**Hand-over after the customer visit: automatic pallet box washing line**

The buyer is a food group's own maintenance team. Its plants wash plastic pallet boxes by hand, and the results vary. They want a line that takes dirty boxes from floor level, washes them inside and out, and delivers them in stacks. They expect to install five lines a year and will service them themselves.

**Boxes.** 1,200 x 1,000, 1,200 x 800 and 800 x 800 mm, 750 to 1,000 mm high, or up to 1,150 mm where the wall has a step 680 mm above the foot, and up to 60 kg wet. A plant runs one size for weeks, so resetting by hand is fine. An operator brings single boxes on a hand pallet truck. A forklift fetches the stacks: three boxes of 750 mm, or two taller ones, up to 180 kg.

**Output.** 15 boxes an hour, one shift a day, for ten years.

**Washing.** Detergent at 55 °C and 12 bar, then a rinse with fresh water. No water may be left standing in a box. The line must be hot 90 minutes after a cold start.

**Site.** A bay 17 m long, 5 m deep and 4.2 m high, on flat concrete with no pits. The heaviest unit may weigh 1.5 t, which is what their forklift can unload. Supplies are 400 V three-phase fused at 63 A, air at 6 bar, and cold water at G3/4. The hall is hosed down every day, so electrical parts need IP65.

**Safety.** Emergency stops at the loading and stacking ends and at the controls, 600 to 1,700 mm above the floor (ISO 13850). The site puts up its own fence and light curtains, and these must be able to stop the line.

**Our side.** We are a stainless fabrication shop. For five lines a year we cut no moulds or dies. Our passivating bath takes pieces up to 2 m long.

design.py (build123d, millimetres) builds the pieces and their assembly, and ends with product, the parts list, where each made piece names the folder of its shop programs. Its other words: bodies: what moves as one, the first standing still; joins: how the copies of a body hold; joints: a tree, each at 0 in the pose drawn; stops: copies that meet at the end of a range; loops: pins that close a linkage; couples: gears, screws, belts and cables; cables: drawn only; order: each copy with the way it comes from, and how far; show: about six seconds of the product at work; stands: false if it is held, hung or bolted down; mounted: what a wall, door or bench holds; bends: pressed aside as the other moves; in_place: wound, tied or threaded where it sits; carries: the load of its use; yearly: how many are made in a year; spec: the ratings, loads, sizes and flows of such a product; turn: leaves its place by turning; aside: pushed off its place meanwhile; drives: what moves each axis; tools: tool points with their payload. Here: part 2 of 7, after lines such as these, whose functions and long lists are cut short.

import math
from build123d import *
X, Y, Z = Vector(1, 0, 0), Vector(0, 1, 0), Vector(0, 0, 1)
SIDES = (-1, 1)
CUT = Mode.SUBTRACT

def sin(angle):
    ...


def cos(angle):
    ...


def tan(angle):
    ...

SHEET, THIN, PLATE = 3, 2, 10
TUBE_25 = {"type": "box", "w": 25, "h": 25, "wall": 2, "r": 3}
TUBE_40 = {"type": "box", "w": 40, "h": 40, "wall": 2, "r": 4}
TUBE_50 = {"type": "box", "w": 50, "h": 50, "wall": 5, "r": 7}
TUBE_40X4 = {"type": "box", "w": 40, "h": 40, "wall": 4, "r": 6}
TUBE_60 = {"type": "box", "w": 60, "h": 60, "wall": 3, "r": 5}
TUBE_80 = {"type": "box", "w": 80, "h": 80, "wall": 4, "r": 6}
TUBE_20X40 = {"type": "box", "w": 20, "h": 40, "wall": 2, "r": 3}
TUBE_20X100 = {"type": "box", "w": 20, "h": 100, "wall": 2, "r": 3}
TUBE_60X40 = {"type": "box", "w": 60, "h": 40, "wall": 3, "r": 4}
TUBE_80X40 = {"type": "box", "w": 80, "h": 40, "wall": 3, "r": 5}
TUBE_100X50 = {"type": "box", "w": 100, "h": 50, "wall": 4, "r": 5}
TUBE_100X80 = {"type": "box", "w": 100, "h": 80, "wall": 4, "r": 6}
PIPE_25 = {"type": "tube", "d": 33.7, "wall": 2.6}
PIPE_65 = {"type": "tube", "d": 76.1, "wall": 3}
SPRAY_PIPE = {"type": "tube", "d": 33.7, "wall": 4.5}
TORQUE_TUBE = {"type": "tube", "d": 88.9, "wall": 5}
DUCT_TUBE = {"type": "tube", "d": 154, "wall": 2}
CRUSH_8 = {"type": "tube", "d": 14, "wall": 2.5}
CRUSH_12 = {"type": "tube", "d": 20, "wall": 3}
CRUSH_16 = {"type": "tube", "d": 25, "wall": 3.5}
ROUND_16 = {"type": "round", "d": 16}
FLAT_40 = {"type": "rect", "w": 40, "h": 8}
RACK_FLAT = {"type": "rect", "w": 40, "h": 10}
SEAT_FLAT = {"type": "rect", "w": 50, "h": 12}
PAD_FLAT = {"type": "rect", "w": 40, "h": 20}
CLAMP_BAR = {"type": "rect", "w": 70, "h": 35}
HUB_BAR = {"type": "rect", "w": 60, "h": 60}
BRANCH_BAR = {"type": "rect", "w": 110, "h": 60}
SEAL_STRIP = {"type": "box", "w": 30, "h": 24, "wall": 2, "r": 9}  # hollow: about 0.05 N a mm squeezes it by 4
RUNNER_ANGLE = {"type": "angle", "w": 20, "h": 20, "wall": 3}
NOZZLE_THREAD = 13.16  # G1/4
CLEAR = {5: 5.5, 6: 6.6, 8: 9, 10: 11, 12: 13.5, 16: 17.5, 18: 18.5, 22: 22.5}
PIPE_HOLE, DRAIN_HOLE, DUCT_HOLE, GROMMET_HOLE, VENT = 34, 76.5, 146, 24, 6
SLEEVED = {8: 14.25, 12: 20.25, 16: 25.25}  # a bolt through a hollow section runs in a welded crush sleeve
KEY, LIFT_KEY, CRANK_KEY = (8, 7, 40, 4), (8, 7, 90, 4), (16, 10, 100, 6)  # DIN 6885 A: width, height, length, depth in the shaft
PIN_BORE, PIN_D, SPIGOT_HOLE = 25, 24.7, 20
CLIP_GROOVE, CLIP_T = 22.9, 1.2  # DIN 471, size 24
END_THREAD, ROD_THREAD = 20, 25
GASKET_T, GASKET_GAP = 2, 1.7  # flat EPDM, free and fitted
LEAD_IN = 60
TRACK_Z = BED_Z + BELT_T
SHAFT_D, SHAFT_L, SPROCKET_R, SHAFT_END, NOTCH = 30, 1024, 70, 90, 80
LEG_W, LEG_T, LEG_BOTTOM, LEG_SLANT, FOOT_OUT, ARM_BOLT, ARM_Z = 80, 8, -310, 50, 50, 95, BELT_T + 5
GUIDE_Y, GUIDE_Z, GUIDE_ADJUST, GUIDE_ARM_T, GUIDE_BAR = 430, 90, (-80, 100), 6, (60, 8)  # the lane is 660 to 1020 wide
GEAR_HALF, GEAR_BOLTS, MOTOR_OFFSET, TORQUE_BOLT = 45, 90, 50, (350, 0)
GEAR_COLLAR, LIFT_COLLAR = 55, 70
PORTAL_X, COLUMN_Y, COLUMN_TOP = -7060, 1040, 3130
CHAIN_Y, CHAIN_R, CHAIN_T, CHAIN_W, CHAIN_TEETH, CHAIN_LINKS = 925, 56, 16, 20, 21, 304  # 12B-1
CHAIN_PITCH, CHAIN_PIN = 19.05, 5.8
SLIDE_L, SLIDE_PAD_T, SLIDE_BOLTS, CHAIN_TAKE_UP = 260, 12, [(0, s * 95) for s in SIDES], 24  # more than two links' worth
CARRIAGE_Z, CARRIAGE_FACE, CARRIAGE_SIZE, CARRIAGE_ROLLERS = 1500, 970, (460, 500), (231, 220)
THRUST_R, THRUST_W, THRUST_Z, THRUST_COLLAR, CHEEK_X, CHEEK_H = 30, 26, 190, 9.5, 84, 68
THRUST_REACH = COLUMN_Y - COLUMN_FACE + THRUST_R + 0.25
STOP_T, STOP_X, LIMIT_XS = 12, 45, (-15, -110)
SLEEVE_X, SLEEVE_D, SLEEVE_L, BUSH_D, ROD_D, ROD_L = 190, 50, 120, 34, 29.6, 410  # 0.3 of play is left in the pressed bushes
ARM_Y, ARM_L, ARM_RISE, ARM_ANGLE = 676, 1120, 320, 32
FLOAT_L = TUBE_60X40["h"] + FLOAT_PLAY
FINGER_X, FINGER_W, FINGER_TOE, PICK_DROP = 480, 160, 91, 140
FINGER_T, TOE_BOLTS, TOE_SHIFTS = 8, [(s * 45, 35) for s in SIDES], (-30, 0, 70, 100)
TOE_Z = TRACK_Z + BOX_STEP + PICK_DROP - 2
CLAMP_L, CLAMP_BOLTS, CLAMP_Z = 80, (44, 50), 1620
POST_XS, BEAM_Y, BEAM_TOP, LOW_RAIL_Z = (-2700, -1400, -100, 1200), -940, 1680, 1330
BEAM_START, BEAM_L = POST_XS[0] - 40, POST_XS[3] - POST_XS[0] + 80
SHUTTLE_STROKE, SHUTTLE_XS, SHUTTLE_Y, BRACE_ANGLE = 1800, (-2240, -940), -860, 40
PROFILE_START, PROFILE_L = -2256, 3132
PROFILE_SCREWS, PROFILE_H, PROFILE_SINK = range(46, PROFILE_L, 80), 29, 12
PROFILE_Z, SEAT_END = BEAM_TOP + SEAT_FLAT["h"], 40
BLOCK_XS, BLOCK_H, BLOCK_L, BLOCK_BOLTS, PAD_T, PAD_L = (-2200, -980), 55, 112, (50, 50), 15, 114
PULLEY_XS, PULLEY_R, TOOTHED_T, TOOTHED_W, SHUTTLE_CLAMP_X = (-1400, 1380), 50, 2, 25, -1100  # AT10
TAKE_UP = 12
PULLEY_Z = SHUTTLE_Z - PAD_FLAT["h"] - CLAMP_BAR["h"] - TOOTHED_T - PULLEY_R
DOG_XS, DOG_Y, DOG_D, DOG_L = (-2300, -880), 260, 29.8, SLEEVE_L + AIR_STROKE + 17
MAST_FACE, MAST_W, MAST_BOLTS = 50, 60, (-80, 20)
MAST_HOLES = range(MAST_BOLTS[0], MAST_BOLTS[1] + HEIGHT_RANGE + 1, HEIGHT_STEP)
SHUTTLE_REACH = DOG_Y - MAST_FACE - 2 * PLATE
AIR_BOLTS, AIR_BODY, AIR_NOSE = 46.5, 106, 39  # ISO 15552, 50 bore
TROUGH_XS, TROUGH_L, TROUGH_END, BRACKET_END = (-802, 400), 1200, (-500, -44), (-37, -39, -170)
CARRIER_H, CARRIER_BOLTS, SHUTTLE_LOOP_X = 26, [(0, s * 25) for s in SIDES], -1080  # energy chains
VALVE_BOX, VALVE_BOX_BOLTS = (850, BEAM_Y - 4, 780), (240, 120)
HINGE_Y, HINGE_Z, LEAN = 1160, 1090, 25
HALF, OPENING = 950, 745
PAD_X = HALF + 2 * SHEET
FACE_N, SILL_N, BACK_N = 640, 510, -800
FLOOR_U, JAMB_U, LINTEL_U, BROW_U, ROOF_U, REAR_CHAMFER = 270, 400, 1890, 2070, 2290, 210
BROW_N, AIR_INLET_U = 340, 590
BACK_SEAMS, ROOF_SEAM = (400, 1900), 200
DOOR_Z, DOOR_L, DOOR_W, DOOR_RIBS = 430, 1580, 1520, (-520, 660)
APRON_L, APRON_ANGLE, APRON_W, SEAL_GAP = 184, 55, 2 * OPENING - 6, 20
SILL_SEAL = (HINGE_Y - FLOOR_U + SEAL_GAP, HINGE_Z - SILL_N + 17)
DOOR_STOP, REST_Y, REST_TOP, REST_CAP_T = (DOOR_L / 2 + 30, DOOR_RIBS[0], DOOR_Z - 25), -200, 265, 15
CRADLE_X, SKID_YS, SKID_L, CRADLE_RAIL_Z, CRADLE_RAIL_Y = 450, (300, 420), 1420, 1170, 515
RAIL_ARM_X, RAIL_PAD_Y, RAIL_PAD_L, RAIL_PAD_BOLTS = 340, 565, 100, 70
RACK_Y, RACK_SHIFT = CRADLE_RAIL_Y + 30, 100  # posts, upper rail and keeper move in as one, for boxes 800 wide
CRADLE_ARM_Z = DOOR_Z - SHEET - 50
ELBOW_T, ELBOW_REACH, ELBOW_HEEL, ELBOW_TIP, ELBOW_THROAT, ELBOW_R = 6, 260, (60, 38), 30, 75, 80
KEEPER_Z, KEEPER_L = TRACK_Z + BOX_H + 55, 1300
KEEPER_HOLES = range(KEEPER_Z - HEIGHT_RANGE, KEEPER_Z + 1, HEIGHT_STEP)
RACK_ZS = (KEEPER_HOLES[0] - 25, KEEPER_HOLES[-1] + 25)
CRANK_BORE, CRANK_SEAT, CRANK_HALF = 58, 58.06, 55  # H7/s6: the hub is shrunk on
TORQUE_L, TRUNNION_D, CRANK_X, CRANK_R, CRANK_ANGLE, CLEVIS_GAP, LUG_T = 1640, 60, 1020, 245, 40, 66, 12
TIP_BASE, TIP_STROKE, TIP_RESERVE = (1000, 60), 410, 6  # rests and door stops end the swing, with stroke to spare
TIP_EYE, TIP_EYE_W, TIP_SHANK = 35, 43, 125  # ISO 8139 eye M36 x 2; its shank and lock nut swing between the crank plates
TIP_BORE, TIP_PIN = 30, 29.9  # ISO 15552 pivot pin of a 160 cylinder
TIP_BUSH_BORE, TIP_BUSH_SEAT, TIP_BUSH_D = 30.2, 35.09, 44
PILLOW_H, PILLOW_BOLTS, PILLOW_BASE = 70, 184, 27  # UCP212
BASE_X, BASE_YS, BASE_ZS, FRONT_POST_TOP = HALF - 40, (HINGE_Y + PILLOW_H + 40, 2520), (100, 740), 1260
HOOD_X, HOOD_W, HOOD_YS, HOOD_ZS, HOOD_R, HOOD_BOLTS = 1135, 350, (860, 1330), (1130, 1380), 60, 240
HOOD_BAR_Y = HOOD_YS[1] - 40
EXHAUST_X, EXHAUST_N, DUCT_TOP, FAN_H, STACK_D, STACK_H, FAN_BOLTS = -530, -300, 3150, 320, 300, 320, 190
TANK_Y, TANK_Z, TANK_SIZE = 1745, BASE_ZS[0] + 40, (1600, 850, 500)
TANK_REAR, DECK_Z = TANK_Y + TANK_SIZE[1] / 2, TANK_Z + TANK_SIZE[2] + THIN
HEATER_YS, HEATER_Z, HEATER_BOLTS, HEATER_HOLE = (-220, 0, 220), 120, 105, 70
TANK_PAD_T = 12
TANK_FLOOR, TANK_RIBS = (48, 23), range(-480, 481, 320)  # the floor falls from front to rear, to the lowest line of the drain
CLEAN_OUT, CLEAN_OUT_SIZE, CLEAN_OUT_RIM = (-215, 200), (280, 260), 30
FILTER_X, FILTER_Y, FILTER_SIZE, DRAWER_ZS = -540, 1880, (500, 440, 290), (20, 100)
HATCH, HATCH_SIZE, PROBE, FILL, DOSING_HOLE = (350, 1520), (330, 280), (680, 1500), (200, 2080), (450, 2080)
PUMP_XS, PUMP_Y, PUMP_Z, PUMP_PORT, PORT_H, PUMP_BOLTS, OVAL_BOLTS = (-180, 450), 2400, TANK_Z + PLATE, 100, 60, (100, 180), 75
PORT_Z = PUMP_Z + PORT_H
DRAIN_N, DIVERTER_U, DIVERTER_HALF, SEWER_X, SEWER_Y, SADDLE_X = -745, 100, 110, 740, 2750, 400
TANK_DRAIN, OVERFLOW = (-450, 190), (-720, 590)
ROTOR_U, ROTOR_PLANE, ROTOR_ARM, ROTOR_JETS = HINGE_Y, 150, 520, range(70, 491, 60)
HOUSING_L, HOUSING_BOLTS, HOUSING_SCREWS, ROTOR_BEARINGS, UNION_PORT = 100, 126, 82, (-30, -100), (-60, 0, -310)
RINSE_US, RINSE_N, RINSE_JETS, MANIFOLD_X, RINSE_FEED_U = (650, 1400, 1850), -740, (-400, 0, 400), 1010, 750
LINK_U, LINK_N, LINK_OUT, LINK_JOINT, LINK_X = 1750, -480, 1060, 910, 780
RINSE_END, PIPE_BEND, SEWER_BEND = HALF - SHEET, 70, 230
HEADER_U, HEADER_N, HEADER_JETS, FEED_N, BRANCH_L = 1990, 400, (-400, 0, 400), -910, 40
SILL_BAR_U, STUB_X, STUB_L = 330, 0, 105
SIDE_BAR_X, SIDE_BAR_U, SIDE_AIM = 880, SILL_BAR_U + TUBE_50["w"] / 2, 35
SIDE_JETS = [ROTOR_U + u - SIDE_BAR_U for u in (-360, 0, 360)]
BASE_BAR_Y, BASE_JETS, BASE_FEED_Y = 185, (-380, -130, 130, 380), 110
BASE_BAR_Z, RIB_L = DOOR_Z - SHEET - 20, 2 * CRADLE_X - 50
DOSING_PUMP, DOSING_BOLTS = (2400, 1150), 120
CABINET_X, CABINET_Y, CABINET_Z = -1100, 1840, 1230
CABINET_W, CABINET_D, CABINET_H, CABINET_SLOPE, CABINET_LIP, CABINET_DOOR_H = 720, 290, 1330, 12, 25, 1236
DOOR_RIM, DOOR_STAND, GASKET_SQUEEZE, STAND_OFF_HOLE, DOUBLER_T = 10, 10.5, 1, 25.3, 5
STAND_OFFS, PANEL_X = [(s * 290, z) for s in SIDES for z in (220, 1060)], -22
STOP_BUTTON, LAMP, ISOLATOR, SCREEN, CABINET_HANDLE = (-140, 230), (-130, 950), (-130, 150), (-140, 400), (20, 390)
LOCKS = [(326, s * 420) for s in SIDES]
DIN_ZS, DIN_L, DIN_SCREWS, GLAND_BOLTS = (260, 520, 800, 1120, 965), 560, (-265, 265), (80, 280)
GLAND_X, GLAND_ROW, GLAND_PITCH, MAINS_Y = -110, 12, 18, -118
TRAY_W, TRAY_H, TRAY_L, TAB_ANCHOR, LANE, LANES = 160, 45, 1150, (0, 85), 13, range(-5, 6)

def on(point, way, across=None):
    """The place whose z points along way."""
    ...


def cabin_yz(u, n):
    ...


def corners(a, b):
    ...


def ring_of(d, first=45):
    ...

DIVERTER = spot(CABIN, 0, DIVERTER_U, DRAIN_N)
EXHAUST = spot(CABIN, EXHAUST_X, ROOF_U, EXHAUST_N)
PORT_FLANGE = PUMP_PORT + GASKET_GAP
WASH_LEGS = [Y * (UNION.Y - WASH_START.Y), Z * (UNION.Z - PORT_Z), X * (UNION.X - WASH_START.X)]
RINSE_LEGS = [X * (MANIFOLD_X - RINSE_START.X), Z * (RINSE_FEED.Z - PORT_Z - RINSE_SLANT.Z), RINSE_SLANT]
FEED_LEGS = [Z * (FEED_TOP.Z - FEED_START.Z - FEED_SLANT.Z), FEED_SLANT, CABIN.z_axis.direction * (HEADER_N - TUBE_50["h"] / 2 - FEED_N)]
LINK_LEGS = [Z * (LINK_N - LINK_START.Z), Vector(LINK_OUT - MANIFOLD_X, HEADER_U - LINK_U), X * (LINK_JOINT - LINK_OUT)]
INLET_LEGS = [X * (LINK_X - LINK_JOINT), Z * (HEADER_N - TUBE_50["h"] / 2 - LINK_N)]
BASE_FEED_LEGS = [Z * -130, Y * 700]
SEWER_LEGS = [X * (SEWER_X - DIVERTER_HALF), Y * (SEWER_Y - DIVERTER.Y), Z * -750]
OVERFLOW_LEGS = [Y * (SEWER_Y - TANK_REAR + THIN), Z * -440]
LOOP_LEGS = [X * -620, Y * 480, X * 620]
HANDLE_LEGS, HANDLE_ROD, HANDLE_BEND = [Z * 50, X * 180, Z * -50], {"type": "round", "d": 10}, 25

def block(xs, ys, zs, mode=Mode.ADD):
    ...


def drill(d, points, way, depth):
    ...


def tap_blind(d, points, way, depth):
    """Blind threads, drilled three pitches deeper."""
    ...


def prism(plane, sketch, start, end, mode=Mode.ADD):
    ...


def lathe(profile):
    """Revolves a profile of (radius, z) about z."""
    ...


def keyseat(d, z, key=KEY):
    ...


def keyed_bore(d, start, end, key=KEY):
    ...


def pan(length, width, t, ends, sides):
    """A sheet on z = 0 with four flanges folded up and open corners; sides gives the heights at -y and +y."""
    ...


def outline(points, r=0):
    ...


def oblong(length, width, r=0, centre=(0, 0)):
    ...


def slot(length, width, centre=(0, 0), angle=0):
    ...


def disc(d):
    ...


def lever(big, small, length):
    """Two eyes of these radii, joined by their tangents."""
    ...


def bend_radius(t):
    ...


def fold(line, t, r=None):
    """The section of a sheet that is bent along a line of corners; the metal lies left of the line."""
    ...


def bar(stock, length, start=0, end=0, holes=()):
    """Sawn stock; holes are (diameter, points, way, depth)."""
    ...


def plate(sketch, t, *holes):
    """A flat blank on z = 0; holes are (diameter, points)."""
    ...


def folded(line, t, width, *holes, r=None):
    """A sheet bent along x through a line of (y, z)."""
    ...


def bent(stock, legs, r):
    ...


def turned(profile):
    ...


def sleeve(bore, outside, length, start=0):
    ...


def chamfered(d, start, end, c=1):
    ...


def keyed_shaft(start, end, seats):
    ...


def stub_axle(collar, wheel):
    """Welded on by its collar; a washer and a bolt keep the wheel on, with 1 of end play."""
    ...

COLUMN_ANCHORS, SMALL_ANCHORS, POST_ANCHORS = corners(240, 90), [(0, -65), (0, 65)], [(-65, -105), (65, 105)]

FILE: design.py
def make_idler_slide():
    """A jack bolt pushes it down to tension the chain."""
    with BuildPart() as part:
        prism(Plane.XY, oblong(70, SLIDE_L, 5), 0, PLATE)
        drill(SPIGOT_HOLE, [(0, 0)], Z, PLATE)
        for point in SLIDE_BOLTS:
            prism(Plane.XY, slot(CLEAR[10] + CHAIN_TAKE_UP, CLEAR[10], point, 90), 0, PLATE, CUT)
    return part.part


def make_carriage_plate():
    with BuildPart() as part:
        prism(Plane.XY, oblong(*CARRIAGE_SIZE, 40), 0, PLATE)
        prism(Plane.XY, oblong(2 * (CHEEK_X + PLATE), CHEEK_H + 0.4, 0, (0, -THRUST_Z)), 0, PLATE, CUT)
        drill(SPIGOT_HOLE, corners(*CARRIAGE_ROLLERS), Z, PLATE)
        drill(SLEEVE_D + 0.3, [(s * SLEEVE_X, 0) for s in SIDES], Z, PLATE)
        drill(CLEAR[8], corners(AIR_BOLTS, AIR_BOLTS), Z, PLATE)
    return part.part


def roller_cheek(reach):
    return plate(oblong(reach + 28, CHEEK_H, 3, ((28 - reach) / 2, 0)), PLATE, (SPIGOT_HOLE, [(0, 0)]))


def make_lower_cheek():
    return roller_cheek(28)


def make_upper_cheek():
    return roller_cheek(COLUMN_Y + THRUST_REACH - CARRIAGE_FACE - PLATE)


THRUST_CLIP = THRUST_COLLAR + THRUST_W + 1


def make_thrust_axle():
    r, spigot, groove, end = PIN_D / 2, SPIGOT_HOLE / 2 - 0.15, CLIP_GROOVE / 2, THRUST_CLIP + 5
    return turned([(0, -3), (spigot - 0.5, -3), (spigot, -2.5), (spigot, 0), (20, 0), (20, THRUST_COLLAR), (r, THRUST_COLLAR), (r, THRUST_CLIP), (groove, THRUST_CLIP),
                   (groove, THRUST_CLIP + CLIP_T + 0.1), (r, THRUST_CLIP + CLIP_T + 0.1), (r, end - 1), (r - 1, end), (0, end)])


def make_thrust_roller():
    """Two run on the column's outer face and two, lower down, on its inner face. They take the load's moment, with 850 N each."""
    r = PIN_BORE / 2
    return turned([(r, 0), (THRUST_R - 1, 0), (THRUST_R, 1), (THRUST_R, THRUST_W - 1), (THRUST_R - 1, THRUST_W), (r, THRUST_W)])


def make_guide_sleeve():
    return sleeve(BUSH_D, SLEEVE_D, SLEEVE_L)


def make_guide_rod():
    """Its bolt has 1 of float in the finger arm, and is tightened with both rods home in their bushes."""
    with BuildPart() as part:
        lathe(chamfered(ROD_D, 0, ROD_L))
        tap_blind(12, [(0, 0, 0)], Z, ROD_THREAD)
    return part.part


CHAIN_PINS = [(0, k * CHAIN_PITCH) for k in (-1, 0, 1)]


def make_clamp_block():
    """Three long pins of the chain sit in block and plate."""
    return bar(CLAMP_BAR, CLAMP_L, holes=[(d, [(x, -17.5, CLAMP_L / 2 + z) for x, z in points], Y, 35) for d, points in ((8, corners(*CLAMP_BOLTS)), (CHAIN_PIN, CHAIN_PINS))])


def make_clamp_packer():
    return bar(PAD_FLAT, CLAMP_L - 10)


def make_clamp_plate():
    return plate(oblong(CLAMP_BAR["w"], CLAMP_L, 5), 8, (CLEAR[8], corners(*CLAMP_BOLTS)), (CHAIN_PIN, CHAIN_PINS))


def make_chain_spacer():
    return bar(CRUSH_8, CHAIN_W)


def make_belt_comb():
    """Takes seven teeth of the AT10 belt."""
    with BuildPart() as part:
        with BuildSketch():
            RectangleRounded(CLAMP_BAR["w"], CLAMP_L, 5)
            with GridLocations(0, 10, 1, 7):
                Rectangle(TOOTHED_W + 1, 7, mode=CUT)
        extrude(amount=SHEET)
        drill(CLEAR[8], corners(*CLAMP_BOLTS), Z, SHEET)
    return part.part


def make_belt_shim():
    return plate(oblong(17, CLAMP_L, 3), TOOTHED_T, (CLEAR[8], [(0, s * CLAMP_BOLTS[1] / 2) for s in SIDES]))


def make_finger_arm():
    return bar(TUBE_60X40, ARM_L, holes=[(SLEEVED[12], [(0, -20, ARM_L / 2 + x) for x in (-SLEEVE_X, SLEEVE_X)], Y, 40), (PIPE_HOLE, [(0, -20, ARM_L / 2)], Y, 40)])


def make_arm_sleeve():
    return bar(CRUSH_12, TUBE_60X40["h"])


def make_float_sleeve():
    """Its seams are ground flush with the finger arm."""
    return bar(PIPE_25, TUBE_60X40["h"])


def make_float_spacer():
    """Bolted to the piston rod between two washers, which push and pull the finger arm and leave its load to the guide rods."""
    return bar(CRUSH_12, FLOAT_L)


def make_king_post():
    return bar(TUBE_40, ARM_RISE)


STRUT_RUN = 470


def make_arm_strut():
    return bar(TUBE_25, STRUT_RUN / cos(ARM_ANGLE), ARM_ANGLE - 90, ARM_ANGLE)


def make_finger():
    foot, t = TOE_Z - CARRIAGE_Z, FINGER_T
    return folded([(-t, 22), (-t, foot), (85, foot)], t, FINGER_W, (CLEAR[8], [(*point, foot) for point in TOE_BOLTS], Z, t))


def make_toe():
    """Reaches under a tapered box's step, or under a straight one's rim beside its corner post. It has a pair of holes for each, 1000 and 800 wide."""
    half, heel, tip = FINGER_W / 2, 85 + TOE_SHIFTS[-1], -FINGER_TOE
    shape = outline([(-200, tip), (-10, tip), (-10, tip + 35), (half, tip + 35), (half, heel), (-half, heel), (-half, 40), (-200, -35)], 10)
    return plate(shape, FINGER_T, (8, [(x, y + shift) for x, y in TOE_BOLTS for shift in TOE_SHIFTS]))


# Shuttle

def make_post_plate():
    return plate(oblong(190, 280, 10), PLATE, (CLEAR[12], POST_ANCHORS), (2 * VENT, [(0, 0)]))


def make_gusset():
    return plate(outline([(0, 0), (90, 0), (90, 12), (12, 130), (0, 130)]), 6)


def make_shuttle_post():
    return bar(TUBE_80, BEAM_TOP - 100 - PLATE)


def make_low_rail():
    return bar(TUBE_80, POST_XS[1] - POST_XS[0] - 80, holes=[(VENT, [(-40, 0, 60)], X, 4)])


def make_shuttle_beam():
    return bar(TUBE_100X80, BEAM_L, holes=[(VENT, [(-50, 0, 200)], X, 4), (SPIGOT_HOLE, [(PULLEY_Z - BEAM_TOP + 50, -40, PULLEY_XS[0] - BEAM_START)], Y, 4)])


def make_rail_seat():
    t = SEAT_FLAT["h"]
    return bar(SEAT_FLAT, PROFILE_L + 2 * SEAT_END, holes=[(8, [(0, t / 2, SEAT_END + x) for x in PROFILE_SCREWS], -Y, t)])


def make_shuttle_stop():
    """The home sensor looks through its gap."""
    top = BLOCK_H + PAD_T
    return plate(outline([(-20, 0), (20, 0), (35, 15), (35, top), (20, top), (20, 22), (-20, 22), (-20, top), (-35, top), (-35, 15)]), STOP_T)


def make_jack_cap():
    """Closes the beam; its jack bolt pushes the gearmotor out to tension the belt."""
    return plate(oblong(100, 80, 6), PLATE, (10, [(0, 0)]))


def make_beam_cap():
    return plate(oblong(100, 80, 6), 6)


def make_shuttle_motor_plate():
    reach = PULLEY_XS[1] - BEAM_START - BEAM_L - PLATE
    with BuildPart() as part:
        prism(Plane.XY, outline([(-reach, -20), (-70, -65), (70, -65), (70, 68), (-reach, 68)], 4), 0, 8)
        for d, point in [(50, (0, 0)), *[(CLEAR[8], point) for point in corners(GEAR_BOLTS, GEAR_BOLTS)]]:
            prism(Plane.XY, slot(d + TAKE_UP, d, point), 0, 8, CUT)
    return part.part


PULLEY_REACH = SHUTTLE_Y - (BEAM_Y + 32 - GEAR_HALF)


def make_shuttle_shaft():
    return keyed_shaft(-GEAR_COLLAR - 10, PULLEY_REACH + 24, (0, PULLEY_REACH - 3))


def make_pulley_axle():
    return stub_axle(SHUTTLE_Y - BEAM_Y - 60, 40)


def make_shuttle_pad():
    return plate(oblong(PAD_L, 155, 6, (0, 32.5)), PAD_T, (CLEAR[8], corners(*BLOCK_BOLTS)))


def make_shuttle_spine():
    return bar(TUBE_60X40, SHUTTLE_XS[1] - SHUTTLE_XS[0] + 60)


def make_shuttle_arm():
    return bar(TUBE_60X40, SHUTTLE_REACH - SHUTTLE_Y - 30)


def make_shuttle_tie():
    return bar(TUBE_40, SHUTTLE_XS[1] - SHUTTLE_XS[0] - 60)


BRACE_SPAN = SHUTTLE_REACH - SHUTTLE_Y - 70


def make_shuttle_brace():
    return bar(ROUND_16, BRACE_SPAN / sin(BRACE_ANGLE), 90 - BRACE_ANGLE, 90 - BRACE_ANGLE)


def make_mast_bracket():
    half, arm, bottom = MAST_W / 2, SHUTTLE_XS[0] - DOG_XS[0] + 30, MAST_BOLTS[0] - 20
    return plate(outline([(-half, bottom), (half, bottom), (arm, -5), (arm, 40), (-half, 40)], 3), PLATE, (CLEAR[10], [(0, z) for z in MAST_BOLTS]))


def make_dog_mast():
    """Carries a dog with its guide and cylinder. At every setting the lowered dog reaches 100 into the box, and the raised one clears it by 25."""
    low, high = MAST_HOLES[0] - 20, MAST_HOLES[-1] + 20
    return plate(oblong(MAST_W, high - low, 5, (0, (low + high) / 2)), PLATE, (10, [(0, z) for z in MAST_HOLES]))


def dog_shelf(t, *holes):
    return plate(oblong(76, MAST_FACE + 38, 8, (0, (MAST_FACE - 38) / 2)), t, *holes)


def make_dog_plate():
    return dog_shelf(PAD_T, (SLEEVE_D + 0.3, [(0, 0)]))


def make_dog_stand():
    return dog_shelf(LEG_T, (41, [(0, 0)]), (CLEAR[8], corners(AIR_BOLTS, AIR_BOLTS)))


def make_dog():
    """Slides in two bushes, which keep the box's drag off the piston rod. A tommy bar screws its M12 end into that rod."""
    r = DOG_D / 2
    with BuildPart() as part:
        lathe([(0, -20), (5, -20), (6, -19), (6, -4), (4.7, -4), (4.7, 0), (r - 1, 0), (r, 1), (r, DOG_L - 20), (9, DOG_L), (0, DOG_L)])
        drill(CLEAR[8], [(r, 0, DOG_L - 35)], -X, DOG_D)
    return part.part


def make_hose_bracket():
    """Tows the shuttle's energy chain."""
    x, y, z = BRACKET_END
    return folded([(-75, z), (0, z), (0, PAD_T)], THIN, PAD_L, (CLEAR[6], [(x, y + across, z) for _, across in CARRIER_BOLTS], Z, THIN))


def drains(length, y):
    return 20, [(x - length / 2, y, 0) for x in range(100, length, 200)], Z, THIN


def make_hose_trough():
    return folded([(-80, 30), (-80, 0), (0, 0), (0, 30)], THIN, TROUGH_L, drains(TROUGH_L, -40),
                  (CLEAR[6], [(TROUGH_END[0], TROUGH_END[1] + y, 0) for _, y in CARRIER_BOLTS], Z, THIN))


def make_valve_box_bar():
    length = POST_XS[3] - 40 - VALVE_BOX[0] + 150
    return bar(FLAT_40, length, holes=[(CLEAR[8], [(0, -4, 150 + s * VALVE_BOX_BOLTS[0] / 2) for s in SIDES], Y, 8)])


# Cabin base

SOLE_REACH = 80  # two anchors hold the post down when the cylinder pushes, and two its foot when it pulls
SOLE_ANCHORS = [(0, -SOLE_REACH), (SOLE_REACH, 0), *[(CRANK_X - BASE_X + s * SOLE_REACH, TIP_BASE[0] - BASE_YS[0]) for s in SIDES]]


def make_sole_plate():
    """Carries a front post and the foot of a tipping cylinder."""
    return plate(oblong(340, 430, 15, (110, -155)), PLATE, (CLEAR[12], SOLE_ANCHORS), (2 * VENT, [(0, 0)]))


def make_cylinder_lug():
    with BuildPart() as part:
        prism(Plane.XY, lever(70, 32, TIP_BASE[1] - PLATE), 0, LUG_T)
        block((-80, 0), (-80, 80), (0, LUG_T), CUT)
        drill(TIP_BORE, [(TIP_BASE[1] - PLATE, 0)], Z, LUG_T)
    return part.part


def make_front_post():
    return bar(TUBE_80, FRONT_POST_TOP - PLATE, holes=[(SLEEVED[16], [(0, -40, HINGE_Z - PLATE + s * PILLOW_BOLTS / 2) for s in SIDES], Y, 80)])


def make_post_sleeve():
    return bar(CRUSH_16, TUBE_80["h"])


def make_rear_post():
    return bar(TUBE_80, BASE_ZS[1] + 40 - PLATE)


def make_tube_cap():
    return plate(oblong(76, 76, 4), SHEET)


def make_base_side_rail():
    return bar(TUBE_80, BASE_YS[1] - BASE_YS[0] - 80, holes=[(VENT, [(-40, 0, 60)], X, 4)])


def make_base_bearer():
    return bar(TUBE_80X40, 2 * BASE_X - 80, holes=[(VENT, [(-40, 0, 60)], X, 3)])


def make_pump_deck():
    return plate(oblong(260, 280, 10), PLATE, (10, corners(*PUMP_BOLTS) + corners(*PUMP_BOLTS[::-1])))


# Cabin shell

def side_wall(*holes):
    """Drawn in y and z; below the chamber it runs on as a skirt over the base."""
    front, rear, bottom = BASE_YS[0] - 30, BASE_YS[1] + 30, BASE_ZS[1] - 20
    sill, shoulder = cabin_yz(FLOOR_U, SILL_N), cabin_yz(ROOF_U - REAR_CHAMFER, BACK_N)
    chamber = [sill, cabin_yz(JAMB_U, FACE_N), cabin_yz(BROW_U, FACE_N), cabin_yz(ROOF_U, BROW_N), cabin_yz(ROOF_U, BACK_N + REAR_CHAMFER), shoulder]
    skirt = [(rear, shoulder[1] - (shoulder[0] - rear) / tan(LEAN)), (rear, bottom), (front, bottom), (front, sill[1] - (front - sill[0]) * tan(LEAN))]
    return plate(outline((chamber + skirt)[::-1]), SHEET, *holes)


def make_left_wall():
    return side_wall((CLEAR[10], [(CABINET_Y + y, CABINET_Z + z) for y, z in STAND_OFFS]))


def make_right_wall():
    return side_wall((PIPE_HOLE, [*[cabin_yz(u, RINSE_N) for u in RINSE_US], cabin_yz(HEADER_U, LINK_N)]), (CLEAR[6], [(DOSING_PUMP[0], DOSING_PUMP[1] + s * DOSING_BOLTS / 2) for s in SIDES]))


def make_cabin_floor():
    return folded([(FLOOR_U, SILL_N), (FLOOR_U, BACK_N), (BACK_SEAMS[0], BACK_N)], SHEET, 2 * HALF, (DRAIN_HOLE, [(0, FLOOR_U, DRAIN_N)], Y, SHEET),
                  (PIPE_HOLE, [(STUB_X, FLOOR_U, HEADER_N)], Y, SHEET))

def make_cabin_back():
    # Two ribs stiffen it in place of a cross-break, whose creases cross
    shape = oblong(2 * HALF, BACK_SEAMS[1] - BACK_SEAMS[0], 0, (0, sum(BACK_SEAMS) / 2 - ROTOR_U))
    return plate(shape, SHEET, (70.5, [(0, 0)]), (CLEAR[10], ring_of(HOUSING_BOLTS)), (DUCT_HOLE, [(0, AIR_INLET_U - ROTOR_U)]))


def make_air_inlet():
    """Rises outward, so that splashes run back in."""
    return bar(DUCT_TUBE, 220, start=45)


def make_back_rib():
    return bar(TUBE_40, 2 * HALF - 100)


def make_cabin_roof():
    line = [(BACK_SEAMS[1], BACK_N), (ROOF_U - REAR_CHAMFER, BACK_N), (ROOF_U, BACK_N + REAR_CHAMFER), (ROOF_U, ROOF_SEAM)]
    return folded(line, SHEET, 2 * HALF, (DUCT_HOLE, [(EXHAUST_X, ROOF_U, EXHAUST_N)], -Y, SHEET), (PIPE_HOLE, [(PUMP_XS[0], HEADER_U, BACK_N)], Z, SHEET))


def make_cabin_brow():
    return folded([(ROOF_U, ROOF_SEAM), (ROOF_U, BROW_N), (BROW_U, FACE_N), (LINTEL_U, FACE_N)], SHEET, 2 * HALF)


def make_jamb():
    return folded([(HALF, 0), (OPENING, 0), (OPENING, -110)], SHEET, LINTEL_U - JAMB_U)


def make_jamb_foot():
    return folded([(HALF, -25), (HALF, SHEET), (OPENING, SHEET)], SHEET, (FACE_N - SHEET - SILL_N) / sin(45))


def make_side_seal():
    return bar(SEAL_STRIP, LINTEL_U - JAMB_U - 10)


def make_top_seal():
    return bar(SEAL_STRIP, 2 * OPENING + 76)


def make_lifting_eye():
    """Stands plumb over a side wall; its tail is welded down that wall, and hands it the load in its own plane."""
    r, rise, tail = 45, 55, 220
    with BuildPart() as part:
        with BuildSketch():
            with BuildLine():
                ring = CenterArc((0, rise), r, 0, 270)
                Polyline(ring @ 1, (0, -tail), (20, -tail), (r, 0), ring @ 0)
            make_face()
        extrude(amount=8)
        drill(50, [(0, rise)], Z, 8)
    return part.part


def make_exhaust_duct():
    return bar(DUCT_TUBE, DUCT_TOP - EXHAUST.Z, start=-LEAN)


def make_duct_flange():
    return plate(disc(220), PLATE, (148, [(0, 0)]), (8, ring_of(FAN_BOLTS)))


def make_exhaust_stack():
    return sleeve(STACK_D - 2 * THIN, STACK_D, STACK_H)


def make_stack_baffle():
    """Catches the drops; the air leaves round its edge."""
    with BuildPart() as part:
        with BuildSketch():
            Rectangle(STACK_D, 30)
            Rectangle(30, STACK_D)
            Circle(STACK_D / 2, mode=Mode.INTERSECT)
            Circle(STACK_D / 2 - 18)
        extrude(amount=THIN)
    return part.part


def make_hood_bar():
    middle = HOOD_X - PAD_X
    return bar(TUBE_40, middle + 150, holes=[(SLEEVED[8], [(-20, 0, middle + s * HOOD_BOLTS / 2) for s in SIDES], X, 40)])


def make_hood():
    depth, height = HOOD_YS[1] - HOOD_YS[0], HOOD_ZS[1] - HOOD_ZS[0]
    return folded([(depth, 0), (0, 0), (0, -height)], THIN, HOOD_W, (CLEAR[8], [(s * HOOD_BOLTS / 2, HOOD_BAR_Y - HOOD_YS[0], 0) for s in SIDES], -Z, THIN), r=HOOD_R)


def make_hood_cheek():
    depth, height = HOOD_YS[1] - HOOD_YS[0], HOOD_ZS[1] - HOOD_ZS[0]
    with BuildPart() as part:
        with BuildSketch() as sketch:
            Polygon((THIN, -height), (depth, -height), (depth, -THIN), (THIN, -THIN), align=None)
            fillet(sketch.vertices().sort_by_distance((0, 0, 0))[0], HOOD_R)
        extrude(amount=THIN)
    return part.part


# Tank, filter and pipes

def tank_floor(y):
    """The height of the floor's underside."""
    return sum(TANK_FLOOR) / 2 + y * (TANK_FLOOR[1] - TANK_FLOOR[0]) / TANK_SIZE[1]


def make_tank_trough():
    length, width, height = TANK_SIZE
    with BuildPart() as part:
        prism(Plane.YZ, fold([(-width / 2, height), (-width / 2, TANK_FLOOR[0]), (width / 2, TANK_FLOOR[1])], THIN), -length / 2, length / 2)
        block((-length, length), (width / 2 - THIN, width), (0, height), CUT)
    return part.part


def make_tank_rear():
    ports = [(28.5, PUMP_XS[0], PORT_Z), (50, *TANK_DRAIN), (DRAIN_HOLE, *OVERFLOW)]
    return plate(oblong(TANK_SIZE[0], TANK_SIZE[2], 0, (0, TANK_SIZE[2] / 2)), THIN, *[(d, [(x, z - TANK_Z)]) for d, x, z in ports])


def make_tank_rib():
    y = TANK_SIZE[1] / 2 - 30
    return plate(outline([(-y, 0), (y, 0), (y, tank_floor(y)), (-y, tank_floor(-y))]), SHEET)


def tank_end(*holes):
    return plate(oblong(TANK_SIZE[1], TANK_SIZE[2], 0, (0, TANK_SIZE[2] / 2)), THIN, *holes)


def make_tank_end():
    with BuildPart() as part:
        add(tank_end())
        prism(Plane.XY, oblong(*CLEAN_OUT_SIZE, 30, CLEAN_OUT), 0, THIN, CUT)
    return part.part


CLEAN_OUT_BOLTS = [(s * (CLEAN_OUT_SIZE[0] + CLEAN_OUT_RIM) / 2, t * (CLEAN_OUT_SIZE[1] + CLEAN_OUT_RIM) / 2) for s in (-1, 0, 1) for t in (-1, 0, 1) if s or t]


def clean_out_plate(t, hole, window=True):
    with BuildPart() as part:
        prism(Plane.XY, oblong(*(side + 2 * CLEAN_OUT_RIM for side in CLEAN_OUT_SIZE), 15), 0, t)
        drill(hole, CLEAN_OUT_BOLTS, Z, t)
        if window:
            prism(Plane.XY, oblong(*CLEAN_OUT_SIZE, 30), 0, t, CUT)
    return part.part


def make_clean_out_frame():
    return clean_out_plate(TANK_PAD_T, 8)


def make_clean_out_cover():
    return clean_out_plate(LEG_T, CLEAR[8], window=False)


def make_heater_end():
    return tank_end((HEATER_HOLE, [(y, HEATER_Z) for y in HEATER_YS]))


def make_heater_pad():
    return plate(disc(135), TANK_PAD_T, (HEATER_HOLE, [(0, 0)]), (8, ring_of(HEATER_BOLTS)))


def make_tank_deck():
    with BuildPart() as part:
        prism(Plane.XY, oblong(TANK_SIZE[0] + 2 * THIN, TANK_SIZE[1]), 0, THIN)
        prism(Plane.XY, oblong(FILTER_SIZE[0] - 40, FILTER_SIZE[1] - 40, 20, (FILTER_X, FILTER_Y - TANK_Y)), 0, THIN, CUT)
        prism(Plane.XY, oblong(*HATCH_SIZE, 20, (HATCH[0], HATCH[1] - TANK_Y)), 0, THIN, CUT)
        drill(PIPE_HOLE, [(x, y - TANK_Y) for x, y in (PROBE, FILL)], Z, THIN)
        drill(GROMMET_HOLE, [(DOSING_HOLE[0], DOSING_HOLE[1] - TANK_Y)], Z, THIN)
    return part.part


def make_tank_lid():
    return plate(oblong(HATCH_SIZE[0] + 40, HATCH_SIZE[1] + 40, 30), THIN)


def make_lid_plug():
    return plate(oblong(HATCH_SIZE[0] - 2, HATCH_SIZE[1] - 2, 20), SHEET)


def make_handle():
    return bent(HANDLE_ROD, HANDLE_LEGS, HANDLE_BEND)


def make_filter_box():
    width, length, height = FILTER_SIZE
    line = [(width / 2, 0), (width / 2, height), (-width / 2, height), (-width / 2, 0)]
    return folded(line, THIN, length, (DRAIN_HOLE, [(FILTER_Y - DIVERTER.Y, width / 2, DIVERTER.Z - DECK_Z)], -Y, THIN))


def make_filter_front():
    return plate(oblong(FILTER_SIZE[0], FILTER_SIZE[2], 4, (0, FILTER_SIZE[2] / 2)), THIN)


def make_filter_rear():
    return plate(oblong(FILTER_SIZE[0], 112, 4, (0, FILTER_SIZE[2] - 56)), THIN)


def make_filter_sill():
    """Closes the housing under the lower drawer."""
    height = DRAWER_ZS[0] - 0.5
    return plate(oblong(FILTER_SIZE[0], height, 0, (0, height / 2)), THIN)


def make_drawer_runner():
    return bar(RUNNER_ANGLE, FILTER_SIZE[1])


def filter_drawer(gap, pitch):
    """The corners are welded shut; their seams are left out"""
    with BuildPart() as part:
        pan(FILTER_SIZE[0] - 14, FILTER_SIZE[1], 1, 50, (50, 74))
        with BuildSketch():
            with GridLocations(pitch, 200, 432 // pitch, 2):
                Rectangle(gap, 180)
        extrude(amount=1, mode=CUT)
    return part.part


def make_fine_drawer():
    """260 cm2 of slits pass the wash pump's flow with nine tenths of them covered."""
    return filter_drawer(1, 6)


def make_coarse_drawer():
    return filter_drawer(2, 12)


OVAL = [(s * OVAL_BOLTS / 2, 0) for s in SIDES]


def make_oval_flange():
    return plate(slot(108, 60), 8, (PIPE_HOLE, [(0, 0)]), (CLEAR[10], OVAL))


def make_oval_pad():
    return plate(slot(108, 60), TANK_PAD_T, (PIPE_HOLE, [(0, 0)]), (10, OVAL))


def make_suction_pipe():
    return bar(PIPE_25, PUMP_Y - PORT_FLANGE - TANK_REAR)


def make_wash_pipe():
    return bent(PIPE_25, WASH_LEGS, PIPE_BEND)


def make_branch_block():
    """Lies between the wash pump and the rotor's pipe, and feeds the spray frame."""
    return bar(BRANCH_BAR, BRANCH_L, holes=[(28, [(0, 0, 0)], Z, BRANCH_L), (CLEAR[10], OVAL, Z, BRANCH_L), (22, [(0, -30, BRANCH_L / 2)], Y, 30)])


def make_feed_pipe():
    return bent(PIPE_25, FEED_LEGS, PIPE_BEND)


def make_wall_collar():
    """Seals and backs a pipe where it passes a thin wall."""
    return plate(disc(90), DOUBLER_T, (PIPE_HOLE, [(0, 0)]))


def make_rinse_pipe():
    return bent(PIPE_25, RINSE_LEGS, PIPE_BEND)


def make_rinse_link():
    """Brings fresh water to the outside jets. A non-return valve here and one under the feed pipe keep the two pumps apart."""
    return bent(PIPE_25, LINK_LEGS, PIPE_BEND)


def make_header_inlet():
    return bent(PIPE_25, INLET_LEGS, PIPE_BEND)


def make_sewer_pipe():
    return bent(PIPE_65, SEWER_LEGS, SEWER_BEND)


def make_overflow_pipe():
    return bent(PIPE_65, OVERFLOW_LEGS, SEWER_BEND)


def make_drain_spout():
    return bar(PIPE_65, FLOOR_U + SHEET - DIVERTER_U - DIVERTER_HALF)


def make_return_pipe():
    return bar(PIPE_65, 270)


def make_pipe_saddle():
    height = DIVERTER.Z - DECK_Z
    return plate(oblong(100, height - 15, 0, (0, (height - 15) / 2)), 4, (PIPE_65["d"], [(0, height)]))


MANIFOLD_START, MANIFOLD_L = RINSE_US[0] - 50, RINSE_US[-1] - RINSE_US[0] + 100


def make_rinse_manifold():
    return bar(TUBE_60, MANIFOLD_L, holes=[(25, [(-30, 0, u - MANIFOLD_START) for u in RINSE_US], X, 3), (25, [(0, 30, RINSE_FEED_U - MANIFOLD_START)], -Y, 3),
                                           (25, [(0, -30, LINK_U - MANIFOLD_START)], Y, 3)])


def make_manifold_cap():
    return plate(oblong(58, 58, 4), SHEET)


def spray_tube(length, jets):
    r = SPRAY_PIPE["d"] / 2
    return bar(SPRAY_PIPE, length, holes=[(NOZZLE_THREAD, [(r, 0, z) for z in jets], -X, r)])


def make_rinse_bar():
    return spray_tube(RINSE_END + MANIFOLD_X - 30, [RINSE_END + x for x in RINSE_JETS])


def spray_beam(ports, way):
    """Header, sill bar and side bars frame the opening from behind, and wash and rinse the box's four walls."""
    half, wall = TUBE_50["w"] / 2, TUBE_50["wall"]
    return bar(TUBE_50, 2 * RINSE_END, holes=[(25, [(half, 0, RINSE_END + s * SIDE_BAR_X) for s in SIDES], -X, wall), (25, [Z * (RINSE_END + x) - way * half for x in ports], way, wall),
                                              (NOZZLE_THREAD, [(half, 0, RINSE_END + x) for x in HEADER_JETS], -X, wall)])


def make_spray_header():
    return spray_beam((PUMP_XS[0], LINK_X), -Y)


def make_sill_bar():
    return spray_beam([STUB_X], X)


def make_hose_stub():
    """Leads from the sill bar through the floor, to the hose that feeds the door."""
    return bar(PIPE_25, STUB_L)


def make_side_bar():
    return spray_tube(HEADER_U - TUBE_50["w"] / 2 - SIDE_BAR_U, SIDE_JETS)


# Spray rotor; z = 0 is the outside of the back wall

def make_spray_arm():
    return spray_tube(ROTOR_ARM, ROTOR_JETS)


def make_arm_cap():
    return plate(disc(31), SHEET)


def make_rotor_hub():
    """A cross bore feeds the arms from the shaft's bore."""
    return bar(HUB_BAR, 60, holes=[(22, [(-30, 0, 30)], X, 60), (25, [(0, 0, 0)], Z, 60)])


def make_hub_disc():
    return plate(disc(150), 8, (NOZZLE_THREAD, [(0, 0)]))


def make_rotor_shaft():
    """Front to rear: spigot for the hub, seal track, two 6206 bearings, DIN 471 groove, gearmotor, M24 x 1.5 for the union."""
    front = ROTOR_PLANE - 30
    with BuildPart() as part:
        lathe([(8, -240), (11, -240), (12, -239), (12, -224), (10.8, -224), (10.8, -220), (14, -220), (15, -219), (15, -HOUSING_L - 1.6), (14.3, -HOUSING_L - 1.6), (14.3, -HOUSING_L), (15, -HOUSING_L),
               (15, -14), (16.5, -14), (17.5, -11), (17.5, front), (12.4, front), (12.4, front + 7), (11.4, front + 8), (8, front + 8)])
        keyseat(SHAFT_D, -HOUSING_L - PLATE - GEAR_HALF)
    return part.part


def make_rotor_housing():
    """Seats for two 6206 bearings and a 35 x 52 lip seal, all bored from the rear."""
    with BuildPart() as part:
        lathe([(32, -HOUSING_L), (49, -HOUSING_L), (50, 1 - HOUSING_L), (50, -12), (75, -12), (75, -GASKET_GAP), (40, -GASKET_GAP), (40, 0), (35, 0), (35, 14), (34, 15),
               (19, 15), (19, 8), (26, 8), (26, -14), (31, -14), (31, 1 - HOUSING_L)])
        drill(10, ring_of(HOUSING_BOLTS), -Z, 12)
        tap_blind(8, [(x, y, -HOUSING_L) for x, y in ring_of(HOUSING_SCREWS, 0)], Z, 18)
    return part.part


def make_inner_spacer():
    return sleeve(30.5, 37, ROTOR_BEARINGS[0] - ROTOR_BEARINGS[1] - 16)


def make_outer_spacer():
    return sleeve(54, 61.5, ROTOR_BEARINGS[0] - ROTOR_BEARINGS[1] - 16)


def make_rotor_motor_plate():
    with BuildPart() as part:
        prism(Plane.XY, oblong(120, 120, 10), 0, PLATE)
        drill(54, [(0, 0)], Z, PLATE)
        drill(CLEAR[8], corners(GEAR_BOLTS, GEAR_BOLTS), Z, PLATE)
        with Locations(*[on(point, -Z) for point in ring_of(HOUSING_SCREWS, 0)]):
            CounterSinkHole(CLEAR[8] / 2, 8.96, counter_sink_angle=90)
    return part.part


# Cradle

def apron(run, out=0):
    """A point so far up the door's apron, and so far outside its wet face."""
    return DOOR_W / 2 + run * cos(APRON_ANGLE) + out * sin(APRON_ANGLE), run * sin(APRON_ANGLE) - out * cos(APRON_ANGLE)


def make_door():
    """Three edges are folded down; the rear one slopes up as an apron that spans to the sill and drips inside it."""
    x, y, relief = DOOR_L / 2, DOOR_W / 2, bend_radius(SHEET) + SHEET + 0.5
    with BuildPart() as part:
        prism(Plane.XZ, fold([(x, -35), (x, 0), (-x, 0), (-x, -35)], SHEET), relief - y, y - relief)
        prism(Plane.YZ, fold([(0, 0), (-y, 0), (-y, -35)], SHEET), relief - x, x - relief)
        prism(Plane.YZ, fold([apron(APRON_L), apron(0), (0, 0)], SHEET), -APRON_W / 2, APRON_W / 2)
        drill(GROMMET_HOLE, [(jet, s * BASE_BAR_Y, 0) for s in SIDES for jet in BASE_JETS], -Z, SHEET)
    return part.part


def make_seal_lip():
    """Laps the apron, and presses on the seal under the sill."""
    knee, y = apron(APRON_L - 36, SHEET), SILL_SEAL[0]
    return folded([(y, SILL_SEAL[1] - DOOR_Z + 20), (y, knee[1]), knee, apron(APRON_L - 66, SHEET)], THIN, APRON_W)


def make_bottom_seal():
    return bar(SEAL_STRIP, APRON_W)


def make_base_bar():
    """A door rib that carries water: its jets stand through the door, under the box's feet and fork channels. The cradle's arms close its ends."""
    wall = TUBE_40X4["wall"]
    return bar(TUBE_40X4, RIB_L, holes=[(NOZZLE_THREAD, [(20, 0, RIB_L / 2 + x) for x in BASE_JETS], -X, wall), (25, [(0, 20, RIB_L / 2)], -Y, wall)])


def make_base_link():
    half = BASE_BAR_Y - 20
    return bar(TUBE_40X4, 2 * half, holes=[(25, [(-20, 0, half + BASE_FEED_Y)], X, TUBE_40X4["wall"])])


def make_base_feed():
    return bent(PIPE_25, BASE_FEED_LEGS, PIPE_BEND)


CRADLE_ARM_L = HINGE_Y - DOOR_RIBS[0] + 30


def make_cradle_arm():
    return bar(TUBE_100X50, CRADLE_ARM_L, end=-45)


def make_cradle_leg():
    return bar(TUBE_100X50, HINGE_Z - CRADLE_ARM_Z - 50, start=45)


def make_cradle_cheek():
    return plate(lever(66, 38, 220), 8, (TORQUE_TUBE["d"] + 0.4, [(0, 0)]))


def make_elbow_plate():
    """Welded all round over each side of the mitre, whose seam is ground flush there. It leads the cylinder's moment from leg to arm."""
    run, edge = ELBOW_HEEL
    wing = [(run, -edge), (ELBOW_REACH, -ELBOW_TIP / 2), (ELBOW_REACH, ELBOW_TIP / 2)]
    throat = (ELBOW_THROAT, ELBOW_THROAT)
    with BuildPart() as part:
        with BuildSketch() as sketch:
            Polygon((-edge, -edge), *wing, throat, *[(y, x) for x, y in wing[::-1]], align=None)
            fillet(sketch.vertices().sort_by_distance((*throat, 0))[1:], 12)
            fillet(sketch.vertices().sort_by_distance((*throat, 0))[0], ELBOW_R)
        extrude(amount=ELBOW_T)
    return part.part


def make_door_rib():
    return bar(TUBE_40, RIB_L)


def make_stop_rib():
    """Backs the door from an arm out to a door stop."""
    return bar(TUBE_25, DOOR_L / 2 - CRADLE_X - 35)


def make_cradle_rail():
    """Both ends are cut to lead a box in."""
    return bar(TUBE_20X40, SKID_L, -LEAD_IN, LEAD_IN)


def make_wide_skid():
    return bar(TUBE_20X100, SKID_L, -LEAD_IN, LEAD_IN)


def make_rail_pad():
    t = PAD_FLAT["h"]
    return bar(PAD_FLAT, RAIL_PAD_L, holes=[(10, [(0, t / 2, (RAIL_PAD_L + s * RAIL_PAD_BOLTS) / 2) for s in SIDES], -Y, t)])


def make_rail_arm():
    """With the two threads of its pad, its slot sets a low rail in line with the side guides."""
    reach = RAIL_PAD_Y - RAIL_PAD_BOLTS / 2 - GUIDE_Y - TUBE_20X40["w"] + GUIDE_ADJUST[1]
    travel = GUIDE_ADJUST[1] - GUIDE_ADJUST[0] - RAIL_PAD_BOLTS
    with BuildPart() as part:
        prism(Plane.XY, oblong(40, reach + 15, 3, (0, (reach + 15) / 2)), 0, PLATE)
        prism(Plane.XY, slot(travel + CLEAR[10], CLEAR[10], (0, reach - travel / 2), 90), 0, PLATE, CUT)
    return part.part


def make_post_foot():
    return plate(oblong(RAIL_PAD_L + 4, 2 * RACK_SHIFT + 38, 3, (0, RACK_SHIFT - 1)), PLATE, (CLEAR[10], [(s * RAIL_PAD_BOLTS / 2, k * RACK_SHIFT) for k in range(3) for s in SIDES]), (2 * VENT, [(0, 0)]))


def make_rest_post():
    return bar(TUBE_60, REST_TOP - PLATE)


def make_rest_cap():
    return plate(oblong(70, 70, 8), REST_CAP_T, (16, [(0, 0)]))


def make_cradle_post():
    return bar(TUBE_40, RACK_ZS[1] - TRACK_Z - PLATE)


def make_keeper_strip():
    return bar(RACK_FLAT, RACK_ZS[1] - RACK_ZS[0], holes=[(8, [(0, -5, z - RACK_ZS[0]) for z in KEEPER_HOLES], Y, 10)])


def make_rim_keeper():
    return folded([(-70, -45), (0, -45), (0, 20)], 4, KEEPER_L, (CLEAR[8], [(s * CRADLE_X, 0, 0) for s in SIDES], -Y, 4))


def make_torque_tube():
    return bar(TORQUE_TUBE, TORQUE_L)


def make_trunnion():
    """Plugs the torque tube; z = 0 is the shoulder that meets the bearing."""
    r, seat, crank = TRUNNION_D / 2, CRANK_SEAT / 2, CRANK_X - BASE_X + 25
    end = crank + CRANK_HALF + 2
    with BuildPart() as part:
        lathe([(0, -125), (38.3, -125), (39.3, -124), (39.3, -3), (36.3, 0), (r, 0), (r, 70), (seat, 72), (seat, end - 1), (seat - 1, end), (0, end)])
        keyseat(CRANK_SEAT, crank, CRANK_KEY)
    return part.part


def make_crank_hub():
    r, gap, end = CRANK_BORE / 2, CLEVIS_GAP / 2, CRANK_HALF
    with BuildPart() as part:
        lathe([(r, -end), (44, -end), (45, 1 - end), (45, -gap), (49, -gap), (49, gap), (45, gap), (45, end - 1), (44, end), (r + 1, end), (r, end - 1)])
        keyed_bore(CRANK_BORE, -end, end, CRANK_KEY)
        drill(8, [(-49, 0, 0)], X, 25)
    return part.part


def make_crank_plate():
    return plate(lever(62, 32, CRANK_R), LUG_T, (90.3, [(0, 0)]), (TIP_BORE, [(CRANK_R, 0)]))


CLEVIS_W = CLEVIS_GAP + 2 * LUG_T


def make_clevis_pin():
    r, end = TIP_PIN / 2, CLEVIS_W + 0.5
    with BuildPart() as part:
        lathe([(0, -8), (19, -8), (20, -7), (20, 0), (r, 0), (r, end - 1), (r - 1, end), (0, end)])
        tap_blind(10, [(0, 0, end)], -Z, END_THREAD)
    return part.part


def make_eye_bush():
    """Pressed into each side of a cylinder's eye, up to z = 0. It runs on the pin, and its collar centres the eye in the fork with 0.5 of play."""
    r, seat, rim = TIP_BUSH_BORE / 2, TIP_BUSH_SEAT / 2, TIP_BUSH_D / 2
    depth, collar = TIP_EYE_W / 2 - 0.5, (CLEVIS_GAP - TIP_EYE_W) / 2 - 0.5
    return turned([(r, 0.5 - collar), (r + 0.5, -collar), (rim - 1, -collar), (rim, 1 - collar), (rim, 0), (seat, 0), (seat, depth - 1), (seat - 0.5, depth), (r + 0.5, depth), (r, depth - 0.5)])


# Control cabinet

def make_cabinet_shell():
    y, d, h, edge = CABINET_W / 2, CABINET_D, CABINET_H, 6
    low = h - (d - 2 * edge) * tan(CABINET_SLOPE)
    with BuildPart() as part:
        prism(Plane.XY, fold([(-d, CABINET_LIP - y), (-d, -y), (0, -y), (0, y), (-d, y), (-d, y - CABINET_LIP)], THIN), 0, h)
        prism(Plane.XZ, outline([(-edge, h), (-d, h), (-d, low - 2), (edge - d, low - 2), (edge - d, low)]), -y, y, CUT)
        drill(STAND_OFF_HOLE, [(0, *point) for point in STAND_OFFS], -X, THIN)
        drill(CLEAR[22], [(x, -y, z) for x, z in (LAMP, ISOLATOR)], Y, THIN)
        drill(CLEAR[22], [(x, y, z) for x, z in (STOP_BUTTON, SCREEN)], -Y, THIN)
    return part.part


def make_cabinet_roof():
    return folded([(6, THIN), (-305, THIN), (-305, -25)], THIN, CABINET_W + 4)


def make_cabinet_floor():
    with BuildPart() as part:
        prism(Plane.XY, oblong(CABINET_D, CABINET_W, 4, (-CABINET_D / 2, 0)), 0, SHEET)
        prism(Plane.XY, oblong(50, 270, 5, (GLAND_X, 0)), 0, SHEET, CUT)
        drill(CLEAR[6], [(GLAND_X + x, y) for x, y in corners(*GLAND_BOLTS)], Z, SHEET)
    return part.part


def make_cabinet_sill():
    return plate(oblong(CABINET_W - 2 * CABINET_LIP, 55), THIN)


def make_cabinet_lintel():
    """Its flange lies under the roof, and is welded to it all along."""
    return folded([(30 * cos(CABINET_SLOPE), 30 * sin(CABINET_SLOPE)), (0, 0), (0, -57)], THIN, CABINET_W - 2 * CABINET_LIP)


def make_cabinet_door():
    with BuildPart() as part:
        pan(CABINET_W, CABINET_DOOR_H, THIN, DOOR_RIM, (DOOR_RIM, DOOR_RIM))
        drill(CLEAR[8], LOCKS, Z, THIN)
    return part.part


STAND_OFF_L = -CABINET_X - PANEL_X - HALF - SHEET


def make_doubler():
    """Spreads the load of a stand-off over the cabinet's thin back."""
    return plate(disc(80), DOUBLER_T, (STAND_OFF_HOLE, [(0, 0)]))


def make_stand_off():
    with BuildPart() as part:
        lathe(chamfered(25, 0, STAND_OFF_L))
        tap_blind(10, [(0, 0, 0)], Z, END_THREAD)
        tap_blind(10, [(0, 0, STAND_OFF_L)], -Z, END_THREAD)
    return part.part


def make_cabinet_loop():
    return bent(PIPE_25, LOOP_LEGS, PIPE_BEND)


def make_mounting_plate():
    return plate(oblong(610, 1060, 5, (0, 660)), SHEET, (CLEAR[10], STAND_OFFS), (CLEAR[5], [(y, z) for z in DIN_ZS for y in DIN_SCREWS]))


def make_cable_tray():
    y = TRAY_W / 2
    return folded([(-y, TRAY_H), (-y, 0), (y, 0), (y, TRAY_H)], THIN, TRAY_L, drains(TRAY_L, 0))
